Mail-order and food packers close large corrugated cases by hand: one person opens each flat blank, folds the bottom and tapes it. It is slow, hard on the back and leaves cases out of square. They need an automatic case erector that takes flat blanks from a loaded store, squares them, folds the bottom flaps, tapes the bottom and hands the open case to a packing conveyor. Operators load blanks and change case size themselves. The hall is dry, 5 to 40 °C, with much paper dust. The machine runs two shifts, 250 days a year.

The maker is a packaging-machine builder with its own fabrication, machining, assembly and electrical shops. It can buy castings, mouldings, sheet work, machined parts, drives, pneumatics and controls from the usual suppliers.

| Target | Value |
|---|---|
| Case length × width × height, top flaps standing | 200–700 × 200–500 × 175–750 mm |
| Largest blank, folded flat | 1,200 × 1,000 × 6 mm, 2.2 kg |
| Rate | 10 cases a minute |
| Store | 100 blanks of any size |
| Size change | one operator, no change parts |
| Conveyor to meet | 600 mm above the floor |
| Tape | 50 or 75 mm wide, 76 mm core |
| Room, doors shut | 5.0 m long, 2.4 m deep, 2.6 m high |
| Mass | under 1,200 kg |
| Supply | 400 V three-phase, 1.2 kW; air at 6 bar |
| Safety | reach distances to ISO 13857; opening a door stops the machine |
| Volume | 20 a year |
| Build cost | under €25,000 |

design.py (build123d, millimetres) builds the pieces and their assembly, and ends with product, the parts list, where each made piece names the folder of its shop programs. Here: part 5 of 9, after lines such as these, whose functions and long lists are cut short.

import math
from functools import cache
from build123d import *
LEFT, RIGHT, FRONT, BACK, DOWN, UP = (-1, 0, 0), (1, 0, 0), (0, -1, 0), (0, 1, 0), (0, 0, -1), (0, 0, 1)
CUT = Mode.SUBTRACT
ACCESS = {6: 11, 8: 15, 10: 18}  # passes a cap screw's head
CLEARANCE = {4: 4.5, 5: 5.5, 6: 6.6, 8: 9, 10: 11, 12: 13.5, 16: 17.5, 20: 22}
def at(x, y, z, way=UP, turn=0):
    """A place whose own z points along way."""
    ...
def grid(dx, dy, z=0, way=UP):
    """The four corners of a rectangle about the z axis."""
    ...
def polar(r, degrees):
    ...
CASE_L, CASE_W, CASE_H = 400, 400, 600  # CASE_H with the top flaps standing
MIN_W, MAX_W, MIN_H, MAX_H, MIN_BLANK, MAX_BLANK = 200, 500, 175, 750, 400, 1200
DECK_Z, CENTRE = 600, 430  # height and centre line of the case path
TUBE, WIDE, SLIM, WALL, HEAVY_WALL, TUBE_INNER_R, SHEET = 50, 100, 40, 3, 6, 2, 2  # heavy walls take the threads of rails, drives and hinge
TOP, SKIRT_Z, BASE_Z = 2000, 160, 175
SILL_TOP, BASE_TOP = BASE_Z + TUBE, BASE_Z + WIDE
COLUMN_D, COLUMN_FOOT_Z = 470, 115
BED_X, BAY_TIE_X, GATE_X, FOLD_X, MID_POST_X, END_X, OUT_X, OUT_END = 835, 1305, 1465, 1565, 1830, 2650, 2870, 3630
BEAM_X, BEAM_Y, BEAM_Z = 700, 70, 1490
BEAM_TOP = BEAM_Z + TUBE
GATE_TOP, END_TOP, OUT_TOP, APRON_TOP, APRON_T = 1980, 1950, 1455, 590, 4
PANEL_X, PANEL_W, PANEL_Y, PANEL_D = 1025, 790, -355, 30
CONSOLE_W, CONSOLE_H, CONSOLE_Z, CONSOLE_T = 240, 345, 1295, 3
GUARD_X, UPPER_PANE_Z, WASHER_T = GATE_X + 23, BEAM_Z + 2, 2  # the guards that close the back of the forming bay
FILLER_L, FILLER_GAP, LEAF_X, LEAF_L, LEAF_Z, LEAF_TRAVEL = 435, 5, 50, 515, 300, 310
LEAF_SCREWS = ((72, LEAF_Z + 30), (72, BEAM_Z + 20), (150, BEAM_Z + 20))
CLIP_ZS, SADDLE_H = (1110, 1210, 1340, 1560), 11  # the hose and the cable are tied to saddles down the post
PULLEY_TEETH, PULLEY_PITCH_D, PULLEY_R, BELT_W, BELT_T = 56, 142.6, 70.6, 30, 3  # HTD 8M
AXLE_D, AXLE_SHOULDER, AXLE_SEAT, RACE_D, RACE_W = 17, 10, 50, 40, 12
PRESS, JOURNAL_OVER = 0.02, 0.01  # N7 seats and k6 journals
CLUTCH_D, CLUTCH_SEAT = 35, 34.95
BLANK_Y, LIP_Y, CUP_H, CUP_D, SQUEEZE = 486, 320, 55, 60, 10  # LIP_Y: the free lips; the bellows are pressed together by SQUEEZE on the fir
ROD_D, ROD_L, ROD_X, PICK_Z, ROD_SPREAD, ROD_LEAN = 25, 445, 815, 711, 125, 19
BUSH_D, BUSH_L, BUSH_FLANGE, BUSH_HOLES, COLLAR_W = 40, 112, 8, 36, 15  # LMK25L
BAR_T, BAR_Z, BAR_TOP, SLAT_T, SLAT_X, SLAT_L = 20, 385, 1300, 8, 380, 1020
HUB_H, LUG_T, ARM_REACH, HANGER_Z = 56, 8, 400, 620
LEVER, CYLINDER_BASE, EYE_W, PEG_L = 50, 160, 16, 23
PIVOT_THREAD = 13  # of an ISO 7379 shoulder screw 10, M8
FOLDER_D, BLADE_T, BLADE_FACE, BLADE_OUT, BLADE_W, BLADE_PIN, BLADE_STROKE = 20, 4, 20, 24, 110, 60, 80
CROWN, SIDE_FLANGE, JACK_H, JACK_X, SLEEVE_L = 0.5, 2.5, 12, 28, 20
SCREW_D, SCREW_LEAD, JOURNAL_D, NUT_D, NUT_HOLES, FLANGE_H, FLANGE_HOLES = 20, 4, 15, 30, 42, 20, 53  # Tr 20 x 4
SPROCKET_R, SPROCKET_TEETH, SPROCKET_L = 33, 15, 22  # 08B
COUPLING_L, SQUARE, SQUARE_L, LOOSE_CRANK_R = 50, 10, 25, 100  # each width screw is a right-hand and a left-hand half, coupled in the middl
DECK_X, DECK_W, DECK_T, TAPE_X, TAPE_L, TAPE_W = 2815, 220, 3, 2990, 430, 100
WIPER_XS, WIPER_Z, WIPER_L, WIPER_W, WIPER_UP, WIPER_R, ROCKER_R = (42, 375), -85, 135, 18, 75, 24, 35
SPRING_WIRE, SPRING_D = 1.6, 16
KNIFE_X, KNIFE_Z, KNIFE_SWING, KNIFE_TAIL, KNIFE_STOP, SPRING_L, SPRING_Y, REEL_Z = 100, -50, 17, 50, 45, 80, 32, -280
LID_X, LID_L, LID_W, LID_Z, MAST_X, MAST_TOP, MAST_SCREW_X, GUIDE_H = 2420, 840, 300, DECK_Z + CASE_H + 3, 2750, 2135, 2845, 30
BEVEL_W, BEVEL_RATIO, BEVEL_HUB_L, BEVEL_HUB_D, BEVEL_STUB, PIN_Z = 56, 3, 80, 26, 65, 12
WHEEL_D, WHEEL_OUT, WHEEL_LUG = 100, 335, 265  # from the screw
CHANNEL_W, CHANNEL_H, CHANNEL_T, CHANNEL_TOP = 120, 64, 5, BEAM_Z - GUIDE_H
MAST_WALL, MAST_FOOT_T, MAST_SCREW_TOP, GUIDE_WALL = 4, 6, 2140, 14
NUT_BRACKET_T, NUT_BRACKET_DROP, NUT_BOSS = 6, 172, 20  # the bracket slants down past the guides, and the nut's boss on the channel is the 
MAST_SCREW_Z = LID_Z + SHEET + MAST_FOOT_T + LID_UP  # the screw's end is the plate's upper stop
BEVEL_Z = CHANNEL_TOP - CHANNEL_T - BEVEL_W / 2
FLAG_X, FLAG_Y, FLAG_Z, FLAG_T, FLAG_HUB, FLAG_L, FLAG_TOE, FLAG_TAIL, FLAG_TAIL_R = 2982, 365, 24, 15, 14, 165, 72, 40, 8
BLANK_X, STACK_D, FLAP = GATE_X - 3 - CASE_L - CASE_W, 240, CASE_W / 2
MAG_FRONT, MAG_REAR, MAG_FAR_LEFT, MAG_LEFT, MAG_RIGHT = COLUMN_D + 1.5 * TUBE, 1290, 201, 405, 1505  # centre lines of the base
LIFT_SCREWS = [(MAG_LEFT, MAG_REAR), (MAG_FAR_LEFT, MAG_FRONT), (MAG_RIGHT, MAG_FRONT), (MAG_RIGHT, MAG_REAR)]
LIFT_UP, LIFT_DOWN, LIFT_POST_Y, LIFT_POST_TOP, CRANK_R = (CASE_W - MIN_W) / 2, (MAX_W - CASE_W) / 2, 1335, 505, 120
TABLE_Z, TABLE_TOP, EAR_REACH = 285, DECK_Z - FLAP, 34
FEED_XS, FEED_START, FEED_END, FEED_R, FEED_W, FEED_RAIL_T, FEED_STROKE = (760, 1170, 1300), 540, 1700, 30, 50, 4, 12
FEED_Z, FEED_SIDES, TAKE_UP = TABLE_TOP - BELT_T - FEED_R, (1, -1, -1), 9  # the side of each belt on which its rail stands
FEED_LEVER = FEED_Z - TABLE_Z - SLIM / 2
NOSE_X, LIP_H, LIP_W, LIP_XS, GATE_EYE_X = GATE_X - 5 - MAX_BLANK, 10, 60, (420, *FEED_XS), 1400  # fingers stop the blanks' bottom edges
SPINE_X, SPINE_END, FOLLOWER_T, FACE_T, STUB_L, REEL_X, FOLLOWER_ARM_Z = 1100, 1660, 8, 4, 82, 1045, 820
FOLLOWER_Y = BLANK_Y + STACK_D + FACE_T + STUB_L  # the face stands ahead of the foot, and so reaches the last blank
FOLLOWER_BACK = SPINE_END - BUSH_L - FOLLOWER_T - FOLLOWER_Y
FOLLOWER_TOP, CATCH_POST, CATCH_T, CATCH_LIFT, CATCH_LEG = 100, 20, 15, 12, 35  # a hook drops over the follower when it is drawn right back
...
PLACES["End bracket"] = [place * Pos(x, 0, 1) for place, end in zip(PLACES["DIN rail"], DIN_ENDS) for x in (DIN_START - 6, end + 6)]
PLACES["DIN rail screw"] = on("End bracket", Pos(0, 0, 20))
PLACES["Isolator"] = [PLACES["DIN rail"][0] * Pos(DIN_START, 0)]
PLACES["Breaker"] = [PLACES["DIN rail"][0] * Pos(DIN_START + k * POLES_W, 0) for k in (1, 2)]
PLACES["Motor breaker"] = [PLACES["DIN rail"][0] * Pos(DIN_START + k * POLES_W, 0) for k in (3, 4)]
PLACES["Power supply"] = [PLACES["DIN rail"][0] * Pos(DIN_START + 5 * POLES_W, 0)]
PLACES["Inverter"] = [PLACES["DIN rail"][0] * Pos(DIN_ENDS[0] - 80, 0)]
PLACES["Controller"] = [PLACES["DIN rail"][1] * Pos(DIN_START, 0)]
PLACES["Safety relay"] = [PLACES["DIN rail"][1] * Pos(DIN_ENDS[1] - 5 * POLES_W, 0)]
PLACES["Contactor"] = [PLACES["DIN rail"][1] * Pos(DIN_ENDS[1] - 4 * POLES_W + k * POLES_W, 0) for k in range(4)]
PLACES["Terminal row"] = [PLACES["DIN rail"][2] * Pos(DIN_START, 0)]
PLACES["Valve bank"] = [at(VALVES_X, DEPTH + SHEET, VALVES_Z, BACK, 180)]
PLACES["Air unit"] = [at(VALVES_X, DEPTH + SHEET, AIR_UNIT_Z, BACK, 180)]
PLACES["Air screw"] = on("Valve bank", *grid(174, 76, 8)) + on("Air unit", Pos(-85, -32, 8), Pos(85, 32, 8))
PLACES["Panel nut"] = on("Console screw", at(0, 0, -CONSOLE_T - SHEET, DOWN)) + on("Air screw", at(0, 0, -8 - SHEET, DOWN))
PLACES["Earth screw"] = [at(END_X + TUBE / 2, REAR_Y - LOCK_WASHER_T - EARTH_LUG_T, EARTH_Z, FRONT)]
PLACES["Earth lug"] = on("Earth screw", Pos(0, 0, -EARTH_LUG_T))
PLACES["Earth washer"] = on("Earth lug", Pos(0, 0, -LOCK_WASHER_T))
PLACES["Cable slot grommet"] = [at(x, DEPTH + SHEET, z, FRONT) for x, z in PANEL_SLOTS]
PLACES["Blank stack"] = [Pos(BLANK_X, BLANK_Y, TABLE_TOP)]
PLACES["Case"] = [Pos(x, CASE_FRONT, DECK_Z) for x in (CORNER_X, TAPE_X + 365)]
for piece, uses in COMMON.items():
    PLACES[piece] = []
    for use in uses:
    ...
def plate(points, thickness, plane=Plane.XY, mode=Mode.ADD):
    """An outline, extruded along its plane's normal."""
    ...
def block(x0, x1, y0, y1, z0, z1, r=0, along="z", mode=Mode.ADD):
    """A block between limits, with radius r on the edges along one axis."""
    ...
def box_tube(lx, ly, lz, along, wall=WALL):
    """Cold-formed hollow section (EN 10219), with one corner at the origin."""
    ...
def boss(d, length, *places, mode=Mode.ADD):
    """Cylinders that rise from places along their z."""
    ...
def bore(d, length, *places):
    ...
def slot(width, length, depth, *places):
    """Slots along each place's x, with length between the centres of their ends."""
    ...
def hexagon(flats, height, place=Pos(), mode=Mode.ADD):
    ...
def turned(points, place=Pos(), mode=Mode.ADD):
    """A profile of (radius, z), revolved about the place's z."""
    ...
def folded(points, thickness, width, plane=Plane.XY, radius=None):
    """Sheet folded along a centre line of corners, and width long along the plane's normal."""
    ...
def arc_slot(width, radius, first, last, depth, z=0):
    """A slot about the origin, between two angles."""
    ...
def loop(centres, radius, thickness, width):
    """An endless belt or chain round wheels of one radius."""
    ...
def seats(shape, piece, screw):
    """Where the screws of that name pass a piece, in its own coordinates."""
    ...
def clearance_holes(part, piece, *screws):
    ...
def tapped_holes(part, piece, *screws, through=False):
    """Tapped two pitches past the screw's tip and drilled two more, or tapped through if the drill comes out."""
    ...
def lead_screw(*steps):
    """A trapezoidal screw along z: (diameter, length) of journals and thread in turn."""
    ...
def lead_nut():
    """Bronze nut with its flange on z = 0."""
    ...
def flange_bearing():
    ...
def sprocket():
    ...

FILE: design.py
@cache
def make_tape_link():
    with BuildPart() as part:
        length = (LINK_PINS[1] - LINK_PINS[0]).length
        with BuildSketch(Plane.XY.offset(43)) as bar:
            SlotCenterPoint((length / 2, 0), (length, 0), 14)
        extrude(bar.sketch, 3)
        boss(6, 49 - SPRING_Y, Pos(0, 0, SPRING_Y - 6))  # this pin also takes the spring
        boss(6, 4.5, Pos(length, 0, 38.5))
    return part.part


@cache
def make_tape_blade():
    with BuildPart() as part:
        plate([(-10, -KNIFE_TAIL - 8, 6), (10, -KNIFE_TAIL - 8, 6), (12, -14, 8), (60, -12, 8), (99, 20), (99, 70), (88, 77, 4), (-10, 10, 8)], 3, Plane.XY.offset(-46))  # arm, with a shoe for the case
        plate([(97, 20), (99, 20), (99, 70), (97, 62)], 81, Plane.XY.offset(-43))  # blade, with its bevel
        for z in range(-38, 38, 8):  # teeth
            plate([(70, z), (64, z + 4), (70, z + 8)], 2, Plane.YZ.offset(97), CUT)
        boss(6, 49 - SPRING_Y, Pos(0, -KNIFE_TAIL, -43))  # the spring's pin
        bore(10.1, 3, Pos(0, 0, -46))
        arc_slot(6.1, KNIFE_STOP, 0, KNIFE_SWING, 3, -46)
    return part.part


@cache
def make_tape_spring():
    r, half, tip = SPRING_D / 2, SPRING_WIRE / 2, 3 + SPRING_WIRE
    with BuildPart() as part:
        turned([(r - SPRING_WIRE, 10), (r, 10), (r, SPRING_L - 10), (r - SPRING_WIRE, SPRING_L - 10)], at(0, 0, 0, RIGHT))
        for x0, x1 in ((-tip, 13), (SPRING_L - 13, SPRING_L + tip)):  # eyes
            block(x0, x1, half - r, r - half, -half, half, 2)
        bore(6, SPRING_WIRE, Pos(0, 0, -half), Pos(SPRING_L, 0, -half))
    return part.part


@cache
def make_tape_roller():
    with BuildPart() as part:
        turned([(5.05, -38.5), (WIPER_R, -38.5), (WIPER_R, 38.5), (5.05, 38.5)])
    return part.part


@cache
def make_tape_roll():
    with BuildPart() as part:
        turned([(38.05, -25), (135, -25), (135, 25), (38.05, 25)])
    return part.part


# ---- Top plate


@cache
def make_top_plate():
    with BuildPart() as part:
        side, mid = (LID_W - SHEET) / 2, SHEET / 2
        folded([(-side, 25), (-side, mid), (side, mid), (side, 25)], SHEET, LID_L - 70, Plane.YZ.offset(70))
        folded([(0, 24), (58, mid), (80, mid)], SHEET, LID_W - 12, Plane.XZ.offset(6 - LID_W / 2))  # lead-in
        bore(6, SHEET, *[spot * Pos(MAST_X + 60 - LID_X, 0) for spot in grid(240, 70)])
        block(FLAG_X - FLAG_HUB - LID_X, FLAG_X + 200 - LID_X, FLAG_Y - 20 - CENTRE, FLAG_Y + 4 - CENTRE, 0, SHEET, 3, mode=CUT)  # the flag's slot, whose end is its stop
    return part.part


@cache
def make_mast_foot():
    with BuildPart() as part:
        block(-140, 140, -50, 50, 0, MAST_FOOT_T, 8)
        bore(CLEARANCE[6], MAST_FOOT_T, *grid(240, 70))
    return part.part


@cache
def make_mast():
    with BuildPart() as part:
        box_tube(SLIM, SLIM, MAST_TOP - LID_Z - SHEET - MAST_FOOT_T, "z", MAST_WALL)
        tapped_holes(part, "Mast", "Mast bracket screw")
    return part.part


@cache
def make_mast_bracket():
    with BuildPart() as part:
        mid, screw = NUT_BRACKET_T / 2, MAST_SCREW_X - MAST_X - SLIM / 2
        folded([(mid, NUT_BRACKET_DROP + 60), (mid, NUT_BRACKET_DROP), (screw - 37, mid), (screw + 26, mid)], NUT_BRACKET_T, 64, Plane.XZ.offset(-32), 8)
        bore(NUT_D + 0.5, NUT_BRACKET_T, Pos(screw, 0))
        clearance_holes(part, "Mast bracket", "Mast bracket screw")
        tapped_holes(part, "Mast bracket", "Mast nut screw")
    return part.part


@cache
def make_wheel_lug():
    with BuildPart() as part:
        half, top = CHANNEL_W / 2, CHANNEL_TOP - BEVEL_Z
        plate([(-half, top - CHANNEL_H), (half, top - CHANNEL_H), (half, top, 11), (-half, top, 11)], LUG_T)
        bore(JOURNAL_D + 2, LUG_T)
        tapped_holes(part, "Wheel lug", "Mast bearing screw")
    return part.part


@cache
def make_flag_lug():
    with BuildPart() as part:
        foot = SHEET - FLAG_Z
        plate([(-75, foot), (68, foot), (68, -8), (22, -8), (FLAG_HUB, FLAG_HUB, 10), (-FLAG_HUB, FLAG_HUB, 10), (-30, -8), (-75, -8)], FLAG_T)
        tapped_holes(part, "Flag lug", "Pivot screw", "Photocell screw")
    return part.part


@cache
def make_case_flag():
    with BuildPart() as part:
        plate([(-FLAG_TAIL_R, FLAG_TAIL), (-FLAG_HUB, 0), (-FLAG_HUB, 28 - FLAG_L, 8), (-FLAG_TOE, 20 - FLAG_L, 5), (-FLAG_TOE, -FLAG_L, 4), (14, -FLAG_L, 15), (34, 25 - FLAG_L, 20), (38, -20, 30), (FLAG_TAIL_R, FLAG_TAIL)], FLAG_T)
        boss(2 * FLAG_TAIL_R, FLAG_T, Pos(0, FLAG_TAIL))
        bore(10.2, FLAG_T)
        tapped_holes(part, "Case flag", "Flag pad")
    return part.part


@cache
def make_bevel_gearbox():
    with BuildPart() as part:
        half = BEVEL_W / 2
        block(-half, half, -half, half, -half, half, 4)
        block(-half - 20, half + 20, -20, 20, half - LUG_T, half, 6)
        boss(34, 12, at(0, -half, 0, FRONT))
        bore(BEVEL_HUB_D + 0.1, BEVEL_W, Pos(0, 0, -half))
        bore(JOURNAL_D + 0.1, BEVEL_W, at(0, 0, 0, FRONT))
        clearance_holes(part, "Bevel gearbox", "Gearbox screw")
    return part.part


@cache
def make_bevel_output():
    with BuildPart() as part:
        boss(BEVEL_HUB_D, BEVEL_HUB_L)
        boss(36, BEVEL_HUB_L - BEVEL_W)
        bore(JOURNAL_D, BEVEL_HUB_L)
        bore(5, 40, at(0, -20, PIN_Z, BACK))
    return part.part


@cache
def make_bevel_input():
    with BuildPart() as part:
        boss(JOURNAL_D, BEVEL_STUB - BEVEL_HUB_D / 2 - 0.5, Pos(0, 0, BEVEL_HUB_D / 2 + 0.5))
    return part.part


@cache
def make_wheel_shaft():
    with BuildPart() as part:
        length = WHEEL_OUT - BEVEL_STUB - 1
        boss(JOURNAL_D, length)
        bore(5, 20, at(0, -10, length - PIN_Z, BACK))
    return part.part


@cache
def make_mast_guide():
    with BuildPart() as part:
        block(END_X + 2 - MAST_X, SLIM / 2 + GUIDE_WALL, -40, 40, 0, GUIDE_H)
        block(-SLIM / 2 - 0.2, SLIM / 2 + 0.2, -SLIM / 2 - 0.2, SLIM / 2 + 0.2, 0, GUIDE_H, 5.2, mode=CUT)
        clearance_holes(part, "Mast guide", "Mast guide screw")
    return part.part


@cache
def make_mast_screw():
    with BuildPart() as part:
        journal = CHANNEL_TOP - CHANNEL_T - MAST_SCREW_Z
        lead_screw((JOURNAL_D, journal), (SCREW_D, MAST_SCREW_TOP - MAST_SCREW_Z - journal))
        bore(5, 20, at(0, -10, journal - BEVEL_HUB_L + PIN_Z, BACK))
    return part.part


@cache
def make_wheel_beam():
    with BuildPart() as part:
        side, mid, start, mast = (CHANNEL_W - CHANNEL_T) / 2, -CHANNEL_T / 2, END_X + 2 - MAST_SCREW_X, MAST_X - MAST_SCREW_X
        folded([(-side, -CHANNEL_H), (-side, mid), (side, mid), (side, -CHANNEL_H)], CHANNEL_T, WHEEL_LUG - start, Plane.YZ.offset(start), 6)
        block(mast - SLIM / 2 - 2, mast + SLIM / 2 + 2, -SLIM / 2 - 2, SLIM / 2 + 2, -CHANNEL_T, 0, 4, mode=CUT)
        bore(SCREW_D + 2, CHANNEL_T, Pos(0, 0, -CHANNEL_T))
        clearance_holes(part, "Wheel beam", "Mast guide screw")
        tapped_holes(part, "Wheel beam", "Gearbox screw")
    return part.part


@cache
def make_flange_bearing():
    with BuildPart() as part:
        flange_bearing()
        clearance_holes(part, "Mast bearing", "Mast bearing screw")
    return part.part


@cache
def make_mast_handwheel():
    with BuildPart() as part:
        r = WHEEL_D / 2
        turned([(JOURNAL_D / 2, -25), (18, -25), (18, -4), (r - 16, 8), (r, 8, 4), (r, 24, 4), (r - 16, 24, 2), (r - 16, 14), (16, 2), (JOURNAL_D / 2, 2)])
        turned([(0, 24), (6, 24), (11, 34), (11, 94, 5), (0, 94)], Pos(r - 8, 0))  # revolving handle
        bore(5, 40, at(0, -20, -PIN_Z, BACK))
    return part.part


@cache
def make_handwheel_pin():
    with BuildPart() as part:
        turned([(1.5, 0), (2.2, 0), (2.52, 1), (2.52, 35), (2.2, 36), (1.5, 36)])
    return part.part


# ---- Magazine


@cache
def make_magazine_front_rail():
    with BuildPart() as part:
        box_tube(MAG_RIGHT - MAG_FAR_LEFT + 90, TUBE, TUBE, "x")
        bore(JOURNAL_D + 2, TUBE, *[Pos(x - MAG_FAR_LEFT + 45, TUBE / 2) for x in (MAG_FAR_LEFT, MAG_RIGHT)])
        tapped_holes(part, "Magazine front rail", "Magazine bolt", "Lift bearing screw", "Chain guide screw")
    return part.part


@cache
def make_magazine_side_rail():
    with BuildPart() as part:
        box_tube(TUBE, LIFT_POST_Y - MAG_FRONT - TUBE / 2, TUBE, "y")
        bore(JOURNAL_D + 2, TUBE, Pos(TUBE / 2, MAG_REAR - MAG_FRONT - TUBE / 2))
        clearance_holes(part, "Magazine side rail", "Foot stem")
        tapped_holes(part, "Magazine side rail", "Lift bearing screw", "Chain guide screw")
    return part.part


@cache
def make_magazine_rear_rail():
    with BuildPart() as part:
        box_tube(MAG_RIGHT - MAG_LEFT - TUBE, TUBE, TUBE, "x")
        clearance_holes(part, "Magazine rear rail", "Foot stem")
        tapped_holes(part, "Magazine rear rail", "Chain guide screw")
    return part.part


@cache
def make_lift_post():
    with BuildPart() as part:
        box_tube(TUBE, 80, LIFT_POST_TOP - BASE_Z + SLIM, "z")
    return part.part


@cache
def make_lift_post_cap():
    with BuildPart() as part:
        block(-TUBE / 2, TUBE / 2, -42, LIFT_POST_Y + 80 - MAG_REAR, 0, LUG_T, 5)
        bore(SCREW_D + 2, LUG_T)
        tapped_holes(part, "Lift post cap", "Lift bearing screw")
    return part.part


@cache
def make_lift_screw():
    with BuildPart() as part:
        lead_screw((JOURNAL_D, SPROCKET_L + 1 + TUBE + FLANGE_H), (SCREW_D, LIFT_POST_TOP + LUG_T - SILL_TOP - FLANGE_H), (JOURNAL_D, FLANGE_H + 20))
    return part.part


@cache
def make_lift_sprocket():
    with BuildPart() as part:
        sprocket()
        tapped_holes(part, "Lift sprocket", "Lift set screw")
    return part.part


@cache
def make_lift_chain():
    with BuildPart() as part:
        loop(LIFT_SCREWS, SPROCKET_R, 11, 8)
    return part.part


@cache
def make_chain_guide():
    """Carries a long run of the lift chain, and is pushed outward to tension it."""
    with BuildPart() as part:
        low = SPROCKET_L + 1
        plate([(-22, 0), (25, 0), (25, low - 9), (SPROCKET_R, low - 9), (SPROCKET_R, low), (SPROCKET_R + 13, low), (SPROCKET_R + 13, 30), (-22, 30)], 120, Plane.YZ.offset(-60))
        slot(CLEARANCE[6], 20, 30, *[at(x, 0, 0, UP, 90) for x in (-40, 40)])
    return part.part


@cache
def make_crank_hub():
    with BuildPart() as part:
        turned([(JOURNAL_D / 2, 0), (19, 0), (19, 20), (JOURNAL_D / 2, 20)])
        tapped_holes(part, "Crank hub", "Crank set screw")
    return part.part


@cache
def make_crank_arm():
    with BuildPart() as part:
        plate([(-15, -14, 12), (CRANK_R + 12, -11, 9), (CRANK_R + 12, 11, 9), (-15, 14, 12)], LUG_T)
        tapped_holes(part, "Crank arm", "Crank handle")
    return part.part


@cache
def make_crank_handle():
    with BuildPart() as part:
        turned([(0, -LUG_T), (4, -LUG_T), (4, 0), (9, 0), (11, 6), (11, 62, 4), (0, 62)])
    return part.part


@cache
def make_table_front_tube():
    with BuildPart() as part:
        box_tube(MAG_RIGHT - MAG_FAR_LEFT - 2 * EAR_REACH, SLIM, SLIM, "x")
        tapped_holes(part, "Table front tube", "Table nose screw", "Spring reel screw")
    return part.part


@cache
def make_table_rear_tube():
    with BuildPart() as part:
        box_tube(MAG_RIGHT - MAG_LEFT - 2 * EAR_REACH, SLIM, SLIM, "x")
    return part.part


@cache
def make_table_spine():
    with BuildPart() as part:
        box_tube(SLIM, SPINE_END - MAG_REAR - SLIM / 2, SLIM, "y")
    return part.part


@cache
def make_table_ear():
    with BuildPart() as part:
        block(-32, 100, -23, 23, 0, LUG_T, 8)
        bore(NUT_D + 0.5, LUG_T)
        tapped_holes(part, "Table ear", "Lift nut screw")
    return part.part


@cache
def make_lead_nut():
    with BuildPart() as part:
        lead_nut()
        clearance_holes(part, "Lift nut", "Lift nut screw")
    return part.part


@cache
def make_feed_rail():
    with BuildPart() as part:
        half, top = (FEED_END - FEED_START) / 2, FEED_R - FEED_RAIL_T / 2
        folded([(FEED_RAIL_T / 2, TABLE_Z + SLIM - FEED_Z), (FEED_RAIL_T / 2, top), (-57, top)], FEED_RAIL_T, 2 * half + 80, Plane.XZ.offset(-half - 40))
        for s in (-1, 1):  # room for the pulleys
            block(-60, 10, s * half - 40, s * half + 40, FEED_R - 10, FEED_R, mode=CUT)
            slot(JOURNAL_D + 2, TAKE_UP, FEED_RAIL_T, at(0, s * half, 0, RIGHT))
        tapped_holes(part, "Feed rail", "Feed bearing screw")
    return part.part


@cache
def make_feed_bearing():
    with BuildPart() as part:
        plate([(-56, 0, 9), (0, -20, 16), (56, 0, 9), (0, 20, 16)], 8)
        boss(30, FLANGE_H)
        bore(JOURNAL_D + 0.1, FLANGE_H)
        slot(CLEARANCE[6], TAKE_UP, 8, *[Pos(s * FLANGE_HOLES / 2, 0) for s in (-1, 1)])  # belt tension
    return part.part


@cache
def make_backstop():
    """Holds the feed shaft while the lever swings back."""
    with BuildPart() as part:
        plate([(-56, 0, 9), (0, -24, 18), (56, 0, 9), (0, 24, 18)], 8)
        boss(40, FLANGE_H)
        bore(28.1, FLANGE_H)
        clearance_holes(part, "Backstop", "Feed bearing screw")
    return part.part


@cache
def make_backstop_ring():
    with BuildPart() as part:
        turned([(JOURNAL_D / 2, 0.5), (14, 0.5), (14, FLANGE_H + 1), (19, FLANGE_H + 1), (19, FLANGE_H + 17), (JOURNAL_D / 2, FLANGE_H + 17)])
        tapped_holes(part, "Backstop ring", "Feed set screw")
    return part.part


@cache
def make_feed_shaft():
    with BuildPart() as part:
        boss(JOURNAL_D, FEED_XS[-1] - FEED_XS[0] + 90)
    return part.part


@cache
def make_feed_pulley():
    with BuildPart() as part:
        turned([(JOURNAL_D / 2, 0), (FEED_R - 1, 0), (FEED_R, 1), (FEED_R, 59), (FEED_R - 1, 60), (19, 60), (19, 76), (JOURNAL_D / 2, 76)])
        tapped_holes(part, "Feed pulley", "Feed set screw")
    return part.part


@cache
def make_feed_belt():
    with BuildPart() as part:
        loop([(0, 0), (FEED_END - FEED_START, 0)], FEED_R, BELT_T, FEED_W)
    return part.part


@cache
def make_feed_lever():
    with BuildPart() as part:
        block(-25, 25, -FEED_LEVER - 13, 25, 0, 12)
        bore(CLUTCH_SEAT, 12)
        tapped_holes(part, "Feed lever", "Pivot screw")
    return part.part


@cache
def make_feed_clutch():
    with BuildPart() as part:
        turned([(JOURNAL_D / 2, 0.5), (CLUTCH_D / 2, 0.5), (CLUTCH_D / 2, 11.5), (11, 11.5), (11, 13), (19, 13), (19, 29), (JOURNAL_D / 2, 29)])
        tapped_holes(part, "Feed clutch", "Feed set screw")
    return part.part


@cache
def make_table_nose():
    with BuildPart() as part:
        high = TABLE_TOP - TABLE_Z + DECK_T
        folded([(81, DECK_T / 2), (DECK_T / 2, DECK_T / 2), (DECK_T / 2, high)], DECK_T, MAX_BLANK, Plane.YZ)
        for x in LIP_XS:
            block(x - NOSE_X - LIP_W / 2, x - NOSE_X + LIP_W / 2, 0, DECK_T, high - LIP_H, high + LIP_H, 5, "y")
        clearance_holes(part, "Table nose", "Table nose screw")
        tapped_holes(part, "Table nose", "Photocell screw")
    return part.part


@cache
def make_nose_ledge():
    """The first blanks stand on it."""
    with BuildPart() as part:
        block(0, MAX_BLANK, 0, 74, 0, DECK_T)
        for x in FEED_XS:  # the belts come through
            block(x - NOSE_X - 32, x - NOSE_X + 32, 15, 90, 0, DECK_T, 3, mode=CUT)
        block(GATE_EYE_X - NOSE_X - 7, GATE_EYE_X - NOSE_X + 7, -10, 12, 0, DECK_T, 3, mode=CUT)
    return part.part


@cache
def make_follower_stay():
    with BuildPart() as part:
        plate([(-SLIM / 2, 12.5, 8), (SLIM / 2, 12.5, 8), (SLIM / 2, TABLE_Z - TABLE_TOP + ROD_D / 2), (-SLIM / 2, TABLE_Z - TABLE_TOP + ROD_D / 2)], LUG_T)
        clearance_holes(part, "Follower stay", "Follower shaft screw")
    return part.part


@cache
def make_follower_shaft():
    with BuildPart() as part:
        boss(ROD_D, SPINE_END - MAG_FRONT - SLIM / 2 - LUG_T)
        tapped_holes(part, "Follower shaft", "Follower shaft screw")
    return part.part


@cache
def make_follower():
    with BuildPart() as part:
        rest = ROD_D / 2  # its lower edge lies on the right-hand belt
        plate([(-68, -30, 6), (30, -30, 6), (30, rest + 4, 3), (175, rest + 4), (180, rest), (220, rest), (225, rest + 4), (240, rest + 4, 4), (240, FOLLOWER_TOP, 10), (-30, FOLLOWER_TOP, 10), (-68, 10, 6)], FOLLOWER_T)
        bore(ROD_D + 2, FOLLOWER_T)
        bore(CLEARANCE[6], FOLLOWER_T, Pos(REEL_X - SPINE_X, -9))  # for the spring's end
        clearance_holes(part, "Follower", "Follower handle screw")
        tapped_holes(part, "Follower", "Follower bushing screw")
    return part.part


@cache
def make_follower_stub():
    with BuildPart() as part:
        box_tube(SLIM, STUB_L, SLIM, "y")
    return part.part


@cache
def make_follower_face():
    with BuildPart() as part:
        block(-30, 330, 4, 510, 0, FACE_T, 10)
        block(45, 280, 110, 460, 0, FACE_T, 25, mode=CUT)
        bore(ACCESS[6], FACE_T, *[PLACES["Follower face"][0].inverse() * seat * Pos(0, 0, STUB_L) for seat in PLACES["Follower handle screw"]])  # a driver reaches the handle's screws
        tapped_holes(part, "Follower face", "Follower arm screw")
    return part.part


@cache
def make_follower_arm():
    """Backs the blanks behind the cups; it is slid in for narrow blanks."""
    with BuildPart() as part:
        block(-360, 0, -30, 30, 0, FACE_T, 10)
        slot(CLEARANCE[6], 336, FACE_T, Pos(-180, 0))
    return part.part


@cache
def make_catch_post():
    with BuildPart() as part:
        block(-CATCH_POST / 2, CATCH_POST / 2, -CATCH_POST / 2, CATCH_POST / 2, 0, CATCH_Z + 15 - TABLE_TOP)
        tapped_holes(part, "Catch post", "Pivot screw", through=True)
        tapped_holes(part, "Catch post", "Catch stop")
    return part.part


@cache
def make_follower_catch():
    """Its ramp rides over the follower's edge and its weight drops it; a thumb on its tail lets go."""
    with BuildPart() as part:
        nose, over = FOLLOWER_Y + FOLLOWER_BACK - 0.5 - CATCH_Y, TABLE_TOP - ROD_D / 2 + FOLLOWER_TOP + 1.5 - CATCH_Z
        plate([(nose - 46, 18), (nose - 6, -3), (nose, -3), (nose, over), (-20, over, 4), (-20, -58, 10), (26, -58, 10), (26, 8, 4), (60, 8, 4), (60, 26, 6), (nose - 46, 26, 3)], CATCH_T)
        bore(10.2, CATCH_T)
        bore(10 + 4 * CATCH_LEG * math.sin(math.radians(CATCH_LIFT / 4)), CATCH_T, Pos(*polar(CATCH_LEG, CATCH_LIFT / 2 - 90)))  # a screw's head stops it both ways
    return part.part


@cache
def make_spring_reel():
    with BuildPart() as part:
        block(-32, 32, -50, 15, 0, 3, 4)
        for x in (-15, 13):
            block(x, x + 2, -48, -25, 0, 42, 3, "x")
        boss(42, 26, at(-13, -36.5, 32, RIGHT))  # ahead of the feed shaft
        boss(42, 12, at(-15, -36.5, 32, LEFT))  # the damper lets the follower come forward at 0.15 m/s
        clearance_holes(part, "Spring reel", "Spring reel screw")
    return part.part


# ---- Magazine gate


@cache
def make_gate_end_plate():
    with BuildPart() as part:
        screw, low = GATE_SCREW_Y - COLUMN_D + TUBE, -GATE_SCREW_DROP - 40
        plate([(0, -35, 6), (screw - 55, -35, 10), (screw - 25, low, 6), (screw + 25, low, 6), (screw + 25, 45, 6), (0, 45, 6)], END_PLATE_T)
        bore(SCREW_D + 2, END_PLATE_T, Pos(screw, -GATE_SCREW_DROP))
        clearance_holes(part, "Gate end plate", "Gate plate screw", "Gate shaft screw")
        tapped_holes(part, "Gate end plate", "Gate bearing screw")
    return part.part


@cache
def make_gate_far_plate():
    with BuildPart() as part:
        screw = GATE_SCREW_Y - COLUMN_D
        plate([(0, -70, 6), (TUBE, -70, 6), (screw - 25, -GATE_SCREW_DROP - 40, 6), (screw + 25, -GATE_SCREW_DROP - 40, 6), (screw + 25, 25, 6), (TUBE, 70, 6), (0, 70, 6)], END_PLATE_T)
        bore(JOURNAL_D + 2, END_PLATE_T, Pos(screw, -GATE_SCREW_DROP))
        clearance_holes(part, "Gate far plate", "Gate plate screw", "Gate shaft screw", "Gate post screw")
        tapped_holes(part, "Gate far plate", "Gate bearing screw")
    return part.part


@cache
def make_gate_shaft():
    with BuildPart() as part:
        boss(ROD_D, GATE_X - WIDE - 2 * END_PLATE_T - SHIM)
        tapped_holes(part, "Gate shaft", "Gate shaft screw", "Gate post screw")
    return part.part


@cache
def make_shaft_shim():
    """Peeled to what the welded frame leaves at a shaft's end."""
    with BuildPart() as part:
        turned([(5.25, 0), (ROD_D / 2, 0), (ROD_D / 2, SHIM), (5.25, SHIM)])
    return part.part


@cache
def make_gate_upright():
    with BuildPart() as part:
        box_tube(SLIM, SLIM, BEAM_TOP - GATE_LOW, "z")
        tapped_holes(part, "Gate upright", "Filler screw")
    return part.part


@cache
def make_gate_head():
    with BuildPart() as part:
        end, back, top = GATE_SHAFT_YS[1] + 32 - GATE_HEAD_Y, COLUMN_D + TUBE - PAD_T - GATE_HEAD_Y, PAD_Z + 12 - GATE_Z
        plate([(0, -130), (TUBE, -130), (end, -GATE_SCREW_DROP - 25, 8), (end, 34, 8), (75, 34, 10), (back, top - 40), (back, top, 4), (0, top, 4)], END_PLATE_T)
        bore(BUSH_D + 0.3, END_PLATE_T, *[Pos(y - GATE_HEAD_Y, 0) for y in GATE_SHAFT_YS])
        bore(NUT_D + 0.5, END_PLATE_T, Pos(GATE_SCREW_Y - GATE_HEAD_Y, -GATE_SCREW_DROP))
        tapped_holes(part, "Gate head", "Gate bushing screw", "Gate nut screw", through=True)
        tapped_holes(part, "Gate head", "Gate pad")
    return part.part


@cache
def make_glide_pad():
    with BuildPart() as part:
        turned([(0, -10), (2.5, -10), (2.5, 0), (10, 0), (10, PAD_T, 2), (0, PAD_T)])
    return part.part


@cache
def make_gate_track():
    with BuildPart() as part:
        block(0, TRACK_L, 0, GATE_TOP - PAD_Z + 10, 0, LUG_T, 4)
        clearance_holes(part, "Gate track", "Gate track screw")
    return part.part


@cache
def make_gate_lock_lug():
    with BuildPart() as part:
        plate([(0, 0), (LOCK_BAR_L, 0, 4), (LOCK_BAR_L, 38, 4), (LOCK_BAR_L - 70, 38, 4), (LOCK_BAR_L - 95, 58, 4), (0, 58)], LUG_T)
        tapped_holes(part, "Gate lock lug", "Gate knob")
    return part.part


@cache
def make_gate_knob():
    with BuildPart() as part:
        turned([(0, -30), (4, -30), (4, 0), (9, 0), (9, 12), (20, 14), (20, 26, 3), (0, 26)])
        bore(10, 14, *[Pos(*polar(22, 60 * k), 12) for k in range(6)])
    return part.part


@cache
def make_gate_screw():
    with BuildPart() as part:
        block(-SQUARE / 2, SQUARE / 2, -SQUARE / 2, SQUARE / 2, -18, 0)  # takes the loose crank
        lead_screw((JOURNAL_D, COLLAR_W + FLANGE_H), (SCREW_D, GATE_X - END_PLATE_T - FLANGE_H - WIDE - SHIM), (JOURNAL_D, FLANGE_H + 5 + SHIM))
    return part.part


@cache
def make_left_stack_guide():
    with BuildPart() as part:
        box_tube(SLIM, GUIDE_L, SLIM, "y")
        tapped_holes(part, "Left stack guide", "Guide handle")
    return part.part


@cache
def make_right_stack_guide():
    with BuildPart() as part:
        box_tube(BAR_T, GUIDE_L, SLIM, "y")
        tapped_holes(part, "Right stack guide", "Photocell screw")
    return part.part


@cache
def make_guide_riser():
    with BuildPart() as part:
        box_tube(BAR_T, SLIM, GUIDE_ZS[1] - GUIDE_ZS[0] - SLIM, "z")
    return part.part


@cache
def make_shutter_post():
    with BuildPart() as part:
        box_tube(SLIM, PANEL_D, HOOD_Z - 5 - SILL_TOP, "z")
        tapped_holes(part, "Shutter post", "Shutter screw")
    return part.part


@cache
def make_shutter_case():
    """The curtain's roll and spring aren't drawn"""
    with BuildPart() as part:
        front, top = COLUMN_D + TUBE - SHUTTER_Y, SHUTTER_Z + SHUTTER_CASE
        block(SHUTTER_X, SHUTTER_END, -1, SHUTTER_CASE, SHUTTER_Z, top, 3, "x")
        block(SHUTTER_X + 3, SHUTTER_END - 3, 5, SHUTTER_CASE - 4, SHUTTER_Z + 3, top - 3, mode=CUT)
        for x in (SHUTTER_X, SHUTTER_END - SHUTTER_RAIL_W):  # guide rails
            block(x, x + SHUTTER_RAIL_W, front, front + SHUTTER_RAIL_D, SHUTTER_LOW, SHUTTER_Z + 3)
        block(SHUTTER_X + 12, SHUTTER_END - 12, -0.3, SHUTTER_T + 0.3, SHUTTER_LOW, SHUTTER_Z + SHUTTER_LIFT + 1, mode=CUT)
        bore(9.5, SHUTTER_RAIL_D, *seats(part.part, "Shutter case", "Shutter screw"))
        clearance_holes(part, "Shutter case", "Shutter screw")
        tapped_holes(part, "Shutter case", "Hood foot screw")
    return part.part


@cache
def make_shutter_curtain():
    with BuildPart() as part:
        left, right = SHUTTER_X + SHUTTER_RAIL_W + 1, SHUTTER_END - SHUTTER_RAIL_W - 1
        block(SHUTTER_X + 13, SHUTTER_END - 13, 0, SHUTTER_T, 0, SHUTTER_Z - SHUTTER_EDGE)
        block(left, right, 0, 20, 0, 4)  # end rail
        for x in (left, right - 12):
            block(x, x + 12, 0, 20, 0, 30)
        tapped_holes(part, "Shutter curtain", "Shutter lock")
    return part.part


@cache
def make_gate_hood():
    with BuildPart() as part:
        mid, foot, length = SHEET / 2, SHUTTER_Y + SHUTTER_CASE + SHEET / 2, SHUTTER_END - 2 - HOOD_X
        folded([(foot, HOOD_Z - 34), (foot, HOOD_Z), (HOOD_Y - mid, HOOD_Z), (HOOD_Y - mid, HOOD_KNEE), (HOOD_RIDGE, GATE_TOP + mid), (COLUMN_D + 15, GATE_TOP + mid)], SHEET, length, Plane.YZ, 3)
        block(GATE_X - 2 - HOOD_X, length, HOOD_Y - 10, HOOD_Y, BEAM_Z - 3, BEAM_TOP + 3, mode=CUT)  # for the rear tie
        slot(CLEARANCE[5], 4, SHEET, *[seat * Pos(0, 0, -SHEET) for seat in seats(part.part, "Gate hood", "Hood foot screw")])
        clearance_holes(part, "Gate hood", "Hood screw")
    return part.part


@cache
def make_hood_cheek():
    """Its notch passes the gate's shafts and screw, behind the end plate."""
    with BuildPart() as part:
        back, under, notch = COLUMN_D + TUBE + 2, GATE_TOP - TUBE - 2, GATE_SHAFT_YS[1] + 16
        plate([(GATE_Y, HOOD_Z - 1), (HOOD_Y, HOOD_Z - 1, 5), (HOOD_Y, HOOD_KNEE), (HOOD_RIDGE + 1, GATE_TOP + SHEET), (back, GATE_TOP + SHEET), (back, under), (COLUMN_D + 4, under),
               (COLUMN_D + 4, GATE_Z + 16), (notch, GATE_Z + 16, 8), (notch, GATE_SCREW_Z - 16, 8), (GATE_Y, GATE_SCREW_Z - 16)], SHEET)
    return part.part


@cache
def make_guide_handle():
    with BuildPart() as part:
        turned([(0, -10), (3, -10), (3, 0), (10, 0), (12, 8), (12, 130, 4), (0, 130)])
    return part.part


@cache
def make_retainer_rod():
    with BuildPart() as part:
        boss(RETAINER_D, RETAINER_L)
        tapped_holes(part, "Retainer rod", "Retainer screw")
    return part.part


@cache
def make_retainer_lug():
    with BuildPart() as part:
        root = GATE_FACE - RETAINER_X
        plate([(root, -12), (CLAMP_W / 2, -12, 6), (CLAMP_W / 2, 12, 6), (root, 12)], ROD_LUG_T)
        clearance_holes(part, "Retainer lug", "Retainer screw")
    return part.part

@cache
def make_retainer_clamp():
    with BuildPart() as part:
        half, tip, wing = CLAMP_W / 2, BLANK_X + RETAINER_LAP - RETAINER_X, -WING_GAP - CLAMP_WING_T
        plate([(-CLAMP_WING, wing, 1), (-half - 4, wing), (-half, -TAB_T), (tip, -TAB_T, 2), (tip, 0, 2), (half, 0, 1), (half, CLAMP_ROD + 15, 6), (-half, CLAMP_ROD + 15, 6), (-half, -WING_GAP, 1), (-CLAMP_WING, -WING_GAP, 1)], CLAMP_L)
        bore(RETAINER_D + 0.5, CLAMP_L, Pos(0, CLAMP_ROD))
        tapped_holes(part, "Retainer clamp", "Thumb screw", "Wing stop screw")
    return part.part


@cache
def make_thumb_screw():
    with BuildPart() as part:
        turned([(0, -THUMB_L), (2, -THUMB_L), (2.5, 0.5 - THUMB_L), (2.5, 0), (10, 0), (10, 4, 0.5), (0, 4)])
    return part.part


@cache
def make_right_retainer():
    with BuildPart() as part:
        block(-RETAINER_T, 0, -RETAINER_T, 0, 0, RETAINER_L - 140)
    return part.part


@cache
def make_filler_panel():
    with BuildPart() as part:
        lugs = [(u, v) for z in (250, 1030) for u, v in ((-28, z - 28), (32, z - 28), (32, z + 28), (-28, z + 28))]
        plate([(-FILLER_L, 0), (-28, 0), *lugs, (-28, 1095), (-FILLER_L, 1095)], SHEET)
        clearance_holes(part, "Filler panel", "Filler screw")
    return part.part


@cache
def make_flap_guide():
    """Guides the blank's lower flap; it is flat, to pass between the table and the filler leaf"""
    with BuildPart() as part:
        edge = GUIDE_FACE - GATE_FACE + SLIM / 2
        plate([(-14, 0, 4), (edge - 22, 0, 4), (edge - 22, -255, 6), (edge, -255, 6), (edge, 70, 6), (-14, 70, 4)], WALL)
        clearance_holes(part, "Flap guide", "Filler screw")
    return part.part


@cache
def make_filler_spacer():
    with BuildPart() as part:
        turned([(3.2, 0), (9, 0), (9, FILLER_GAP), (3.2, FILLER_GAP)])
    return part.part


@cache
def make_filler_leaf():
    """Closes the gap between the column and the filler panel; it is slid aside for wide blanks."""
    with BuildPart() as part:
        block(0, LEAF_L, 0, BEAM_TOP - 5 - LEAF_Z, 0, SHEET, 3)
        for (x, z), more in zip(LEAF_SCREWS, (0, LEAF_SCREWS[2][0] - LEAF_SCREWS[1][0])):
            slot(CLEARANCE[6], LEAF_TRAVEL + more, SHEET, Pos(x - LEAF_X + (LEAF_TRAVEL + more) / 2, z - LEAF_Z))
    return part.part


@cache
def make_guard_washer():
    with BuildPart() as part:
        turned([(3.2, 0), (9, 0), (9, WASHER_T), (3.2, WASHER_T)])
    return part.part


@cache
def make_top_bar_stay():
    with BuildPart() as part:
        block(0, 50, -520, 150, 0, LUG_T)
        slot(CLEARANCE[8], 610, LUG_T, at(28, -185, 0, UP, 90))
    return part.part


@cache
def make_top_bar():
    with BuildPart() as part:
        block(0, GATE_X + TUBE - WIDE - 8, 0, TOP_BAR_T, 0, SLIM)
        clearance_holes(part, "Top bar", "Top bar clamp")
        tapped_holes(part, "Top bar", "Top bar lever", "Finger screw", through=True)
    return part.part


@cache
def make_top_finger():
    with BuildPart() as part:
        lip, low = BLANK_Y - COLUMN_D - SHEET / 2, DECK_Z + CASE_H - 2 * RETAINER_LAP - TOP_BAR_Z
        folded([(SHEET / 2, 38), (SHEET / 2, -40), (lip, -62), (lip, low)], SHEET, 30, Plane.YZ.offset(-15))
        slot(CLEARANCE[6], TOP_BAR_STEP, SHEET, at(0, 0, 0, BACK, 90))  # bridges the steps of the top bar
    return part.part


def scale_strip(length):
    """Adhesive scale with a tick every 10 mm, for the heights of the top bar and the retainer clamp."""
    block(-4, 4, 0, length, 0, 0.5)
    with Locations(*[Pos(-2, v, 0.5) for v in range(10, length, 10)]):
        Box(4, 0.6, 0.4, mode=CUT)


@cache
def make_long_scale():
    with BuildPart() as part:
        scale_strip(300)
    return part.part


@cache
def make_short_scale():
    with BuildPart() as part:
        scale_strip(150)
    return part.part


# ---- Bearing cartridges


@cache
def make_stub_axle():
    with BuildPart() as part:
        end, r = AXLE_SHOULDER + AXLE_SEAT - 0.2, (AXLE_D + JOURNAL_OVER) / 2
        turned([(0, 0), (12, 0), (12, AXLE_SHOULDER), (r, AXLE_SHOULDER), (r, end - 0.5), (r - 0.5, end), (0, end)])
        tapped_holes(part, "Stub axle", "Axle screw", "End screw")
    return part.part


@cache
def make_inner_ring():
    with BuildPart() as part:
        turned([(AXLE_D / 2, 0), (12.2, 0), (12.2, RACE_W), (AXLE_D / 2, RACE_W)])
    return part.part


@cache
def make_outer_ring():
    with BuildPart() as part:
        turned([(12.3, 0.3), (16, 0.3), (16, 0), (RACE_D / 2, 0), (RACE_D / 2, RACE_W), (16, RACE_W), (16, RACE_W - 0.3), (12.3, RACE_W - 0.3)])
    return part.part


@cache
def make_bearing_spacer():
    with BuildPart() as part:
        turned([(AXLE_D / 2 + 0.1, 0), (11.5, 0), (11.5, AXLE_SEAT - 2 * RACE_W), (AXLE_D / 2 + 0.1, AXLE_SEAT - 2 * RACE_W)])
    return part.part


@cache
def make_end_washer():
    with BuildPart() as part:
        turned([(4.2, 0), (12, 0), (12, 2), (4.2, 2)])
    return part.part


@cache
def make_idler_sleeve():
    with BuildPart() as part:
        turned([(CLEARANCE[8] / 2, 0), (12, 0), (12, SLEEVE_L), (CLEARANCE[8] / 2, SLEEVE_L)])
    return part.part


@cache
def make_jack_collar():
    with BuildPart() as part:
        turned([(5.25, 0), (12, 0), (12, JACK_H), (5.25, JACK_H)])
    return part.part


@cache
def make_jack_block():
    """One over and one under each idler: their screws tension the belt and tilt the axle to track it."""
    with BuildPart() as part:
        block(0, 16, -10, 10, 0, JACK_H)
        tapped_holes(part, "Jack block", "Jack screw")
    return part.part


# ---- Swing cylinders


def round_barrel(stroke):
    """Round cylinder of 32 bore along z, with its rear eye at the origin."""
    boss(22, 14, at(-7, 0, 0, RIGHT))
    block(-7, 7, -11, 11, 0, 22)
    turned([(0, 20), (19, 20, 2), (19, 45), (16.8, 45), (16.8, 55 + stroke), (19, 55 + stroke), (19, 80 + stroke, 2), (15, 80 + stroke), (15, 100 + stroke), (0, 100 + stroke)])
    boss(11, 12, at(17, 0, 33, RIGHT), at(17, 0, 67 + stroke, RIGHT))  # ports
    bore(10.05, 14, at(-7, 0, 0, RIGHT))
    bore(12.1, stroke + 20, Pos(0, 0, 80))


def piston_rod(stroke):
    """Its origin is the middle of the rod end's eye."""
    turned([(0, -stroke - 80), (6, -stroke - 80), (6, -48), (5, -48), (5, -26), (0, -26)])


@cache
def make_swing_barrel():
    with BuildPart() as part:
        round_barrel(2 * LEVER)
    return part.part


@cache
def make_flap_barrel():
    with BuildPart() as part:
        round_barrel(BLADE_STROKE)
    return part.part


@cache
def make_feed_barrel():
    with BuildPart() as part:
        round_barrel(FEED_STROKE)
    return part.part


@cache
def make_rod_end():
    with BuildPart() as part:
        boss(28, 14, at(-7, 0, 0, RIGHT))
        boss(13.5, 33, Pos(0, 0, -43))
        bore(10.05, 14, at(-7, 0, 0, RIGHT))
        bore(10, 21, Pos(0, 0, -43))
    return part.part


@cache
def make_swing_rod():
    with BuildPart() as part:
        piston_rod(2 * LEVER)
    return part.part


@cache
def make_flap_rod():
    with BuildPart() as part:
        piston_rod(BLADE_STROKE)
    return part.part


@cache
def make_feed_rod():
    with BuildPart() as part:
        piston_rod(FEED_STROKE)
    return part.part


@cache
def make_pivot_screw():
    with BuildPart() as part:
        turned([(0, -PIVOT_THREAD), (4, -PIVOT_THREAD), (4, 0), (5, 0), (5, EYE_W), (8, EYE_W), (8, EYE_W + 7), (0, EYE_W + 7)])
        hexagon(5, 4, Pos(0, 0, EYE_W + 3), CUT)
    return part.part


# ---- Controls


@cache
def make_console_plate():
    with BuildPart() as part:
        block(-CONSOLE_W / 2, CONSOLE_W / 2, 0, CONSOLE_H, 0, CONSOLE_T, 4)
        block(-72, 72, HMI_Z - 58, HMI_Z + 58, 0, CONSOLE_T, 2, mode=CUT)
        bore(BUTTON_HOLE, CONSOLE_T, *[Pos(k * BUTTON_PITCH, BUTTON_ZS[0]) for k in (-1, 0, 1)], *[Pos(k * BUTTON_PITCH, BUTTON_ZS[1]) for k in (-1, 1)])
        clearance_holes(part, "Console plate", "Console screw", "Display screw")
    return part.part


@cache
def make_display():
    with BuildPart() as part:
        block(-HMI_W / 2, HMI_W / 2, -HMI_H / 2, HMI_H / 2, 0, 14, 8)
        block(-70, 70, -56, 56, -42, 0, 3)
        block(-64, 22, -18, 44, 13, 14, mode=CUT)
        with Locations(*[Pos(40 + 17 * i, 46 - 16 * j, 14) for i in range(3) for j in range(6)]):  # number keys
            Box(12, 11, 2)
        boss(28, 1.5, Pos(57, -56, 14))  # cursor keys
        tapped_holes(part, "Display", "Display screw")
    return part.part


@cache
def make_display_screen():
    with BuildPart() as part:
        block(-64, 22, -18, 44, 13, 14)
    return part.part


@cache
def make_display_key():
    with BuildPart() as part:
        block(-8, 8, -7, 7, 0, 1, 2)
    return part.part


def button_shank():
    """22 mm operator: the shank and its bezel."""
    turned([(0, -16), (11, -16), (11, 0), (15, 0), (15, 9, 1.5), (0, 9)])


@cache
def make_reset_button():
    with BuildPart() as part:
        button_shank()
        boss(22, 12)
    return part.part


@cache
def make_start_button():
    with BuildPart() as part:
        button_shank()
        boss(22, 12)
    return part.part


@cache
def make_stop_button():
    with BuildPart() as part:
        button_shank()
        boss(22, 12)
    return part.part


@cache
def make_mode_switch():
    with BuildPart() as part:
        button_shank()
        block(-4, 4, -14, 14, 9, 26, 2)
    return part.part


@cache
def make_emergency_stop():
    with BuildPart() as part:
        button_shank()
        turned([(0, 9), (11, 9), (11, 20), (20, 22), (20, 38, 5), (0, 40)])
    return part.part


@cache
def make_stop_legend():
    with BuildPart() as part:
        turned([(BUTTON_HOLE / 2, 0), (30, 0), (30, 1), (BUTTON_HOLE / 2, 1)])
    return part.part


@cache
def make_contact_block():
    with BuildPart() as part:
        boss(30, 14)
        block(-15, 15, -20, 20, 14, 38, 2)
        bore(22, 14)
    return part.part


@cache
def make_stop_box():
    with BuildPart() as part:
        block(-36, 36, -38, 38, 0, 64, 5)
        bore(22, 18, Pos(0, 0, 46))
        bore(8, 58, *grid(30, 58, 6)[::3])
        clearance_holes(part, "Stop box", "Stop box screw")
        tapped_holes(part, "Stop box", "Stop box gland")
    return part.part


@cache
def make_stop_box_gland():
    with BuildPart() as part:
        boss(16, 8, Pos(0, 0, -8))
        hexagon(22, 5)
        turned([(0, 5), (11, 5), (11, 20), (8, 25), (0, 25)])
        bore(8, 33, Pos(0, 0, -8))
    return part.part


@cache
def make_column_grommet():
    with BuildPart() as part:
        turned([(6, -SHEET - 2), (11, -SHEET - 2), (11, -SHEET), (10, -SHEET), (10, 0), (16, 0), (14, 3), (6, 3)])
    return part.part


@cache
def make_cable_saddle():
    with BuildPart() as part:
        block(-11, 11, -8, 8, 0, SADDLE_H, 2)
        tapped_holes(part, "Cable saddle", "Saddle screw")
    return part.part


@cache
def make_beacon_bracket():
    with BuildPart() as part:
        folded([(2, END_TOP - 5 - BEACON_Z), (2, -2), (BEACON_X + 38 - END_X - TUBE, -2)], 4, 76, Plane.XZ.offset(-38))
        bore(22, 4, Pos(BEACON_X - END_X - TUBE, 0, -4))
        clearance_holes(part, "Beacon bracket", "Beacon bracket screw", "Beacon screw")
    return part.part


@cache
def make_beacon():
    with BuildPart() as part:
        boss(BEACON_D - 8, 3 * TIER + 30)
        boss(BEACON_D, 22)
        boss(BEACON_D, 20, *[Pos(0, 0, 2 + k * TIER + TIER) for k in range(3)])
        boss(BEACON_D - 4, 16, Pos(0, 0, 3 * TIER + 22))
        boss(21, 6, Pos(0, 0, -6))  # cable bush
        bore(14, 21, Pos(0, 0, -6))
        tapped_holes(part, "Beacon", "Beacon screw")
    return part.part


@cache
def make_blue_lens():
    with BuildPart() as part:
        turned([(BEACON_D / 2 - 4, 0), (BEACON_D / 2 - 1, 0), (BEACON_D / 2 - 1, TIER - 20), (BEACON_D / 2 - 4, TIER - 20)])
    return part.part


@cache
def make_amber_lens():
    with BuildPart() as part:
        turned([(BEACON_D / 2 - 4, 0), (BEACON_D / 2 - 1, 0), (BEACON_D / 2 - 1, TIER - 20), (BEACON_D / 2 - 4, TIER - 20)])
    return part.part


@cache
def make_red_lens():
    with BuildPart() as part:
        turned([(BEACON_D / 2 - 4, 0), (BEACON_D / 2 - 1, 0), (BEACON_D / 2 - 1, TIER - 20), (BEACON_D / 2 - 4, TIER - 20)])
    return part.part


@cache
def make_door_switch():
    with BuildPart() as part:
        block(-SWITCH_FACE, SWITCH_D - SWITCH_FACE, -20, 20, 0, KEY_OUT + 16, 3)
        bore(8, KEY_OUT + 8, Pos(0, -10, 8), Pos(0, 10, 8))
        clearance_holes(part, "Door switch", "Door switch screw")
    return part.part


@cache
def make_door_key():
    with BuildPart() as part:
        block(-14, 14, -30, 30, 0, KEY_T, 3)
        tapped_holes(part, "Door key", "Door key screw")
    return part.part


@cache
def make_photocell():
    with BuildPart() as part:
        block(-17, 17, -10, 10, 0, 12, 2)
        bore(8, 1, at(0, 10, 6, FRONT))  # lens
        clearance_holes(part, "Photocell", "Photocell screw")
    return part.part


@cache
def make_cabinet():
    with BuildPart() as part:
        block(0, CABINET_W, 0, CABINET_W, 0, CABINET_D, 3)
        block(1.5, CABINET_W - 1.5, 1.5, CABINET_W - 1.5, 1.5, CABINET_D - 1.5, mode=CUT)
        block(25, CABINET_W - 25, 25, CABINET_W - 25, CABINET_D - 2, CABINET_D, mode=CUT)
        block(60, CABINET_W - 60, 60, CABINET_W - 60, 1.5, 6)  # mounting plate
        x, z = CABINET_PIN
        for v in CABINET_HINGES:  # knuckles, whose horns stop the door at 90 degrees
            for y in (v - 25, v + 12.5):
                block(CABINET_W - 1, x + 5, y, y + 12.5, CABINET_D - 16, CABINET_D - 1)
                block(x - 4, x + 5, y, y + 12.5, CABINET_D - 16, z + 20)
            bore(5, 50, at(x, v - 25, z, BACK))
        glands = [at(x, 2, GLAND_Y, FRONT) for x in range(GLAND_X, CABINET_W - GLAND_PITCH, GLAND_PITCH)]
        boss(32, 26, *glands)
        bore(22, 30, *[gland * Pos(0, 0, -2) for gland in glands])
        clearance_holes(part, "Cabinet", "Cabinet screw")
        tapped_holes(part, "Cabinet", "DIN rail screw")
    return part.part


@cache
def make_cabinet_door():
    with BuildPart() as part:
        block(0, CABINET_W, 0, CABINET_W, 0, 2, 3)
        block(ISOLATOR_X - 32, ISOLATOR_X + 32, DIN_ZS[0] - 32, DIN_ZS[0] + 32, 2, 10, 5)  # the isolator's handle
        block(ISOLATOR_X - 6.5, ISOLATOR_X + 6.5, DIN_ZS[0] - 28, DIN_ZS[0] + 28, 10, 34, 3)
        boss(30, 20, Pos(ISOLATOR_X, DIN_ZS[0], -20))  # and its coupling, which takes the shaft as the door shuts
        block(ISOLATOR_X - 3.5, ISOLATOR_X + 3.5, DIN_ZS[0] - 3.5, DIN_ZS[0] + 3.5, -20, -2, mode=CUT)
        boss(28, 6, *[Pos(45, v, 2) for v in CABINET_HINGES])  # quarter-turn locks; their tongues aren't drawn
        x, z = CABINET_PIN[0], CABINET_PIN[1] - CABINET_D
        for v in CABINET_HINGES:
            block(CABINET_W - 12, x, v - 12, v + 12, 2, z)
            boss(10, 24, at(x, v - 12, z, BACK))
            bore(5.1, 24, at(x, v - 12, z, BACK))
    return part.part


@cache
def make_cabinet_pin():
    with BuildPart() as part:
        boss(5, 50)
        boss(8, 3, Pos(0, 0, 50))
    return part.part


@cache
def make_din_rail():
    with BuildPart() as part:
        folded([(-17.5, 7), (-13, 7), (-13, 0.5), (13, 0.5), (13, 7), (17.5, 7)], 1, 680, Plane.YZ, 0.5)
        clearance_holes(part, "DIN rail", "DIN rail screw")
    return part.part


@cache
def make_end_bracket():
    with BuildPart() as part:
        block(-6, 6, -12, 12, 0, 20)
        clearance_holes(part, "End bracket", "DIN rail screw")
    return part.part


def din_module(width, height, depth):
    """A device that clips on a 35 mm rail; the origin lies on the rail's back."""
    block(0, width, -height / 2, height / 2, 4.5, 0.6 * depth)
    block(0, width, -height / 2 + 15, height / 2 - 15, 4.5, depth)
    block(0, width, -15.5, 15.5, 4.5, 7.5, mode=CUT)
    block(0, width, -17.5, 17.5, 6.5, 7.5, mode=CUT)


@cache
def make_isolator():
    with BuildPart() as part:
        din_module(POLES_W, 80, 110)
        block(POLES_W / 2 - 3, POLES_W / 2 + 3, -3, 3, 110, CABINET_D - 12)  # extension shaft to the door's handle
    return part.part


@cache
def make_breaker():
    with BuildPart() as part:
        din_module(POLES_W, 90, 95)
    return part.part


@cache
def make_motor_breaker():
    with BuildPart() as part:
        din_module(POLES_W, 90, 95)
    return part.part


@cache
def make_power_supply():
    with BuildPart() as part:
        din_module(55, 125, 125)
    return part.part


@cache
def make_inverter():
    with BuildPart() as part:
        din_module(80, 160, 150)
    return part.part
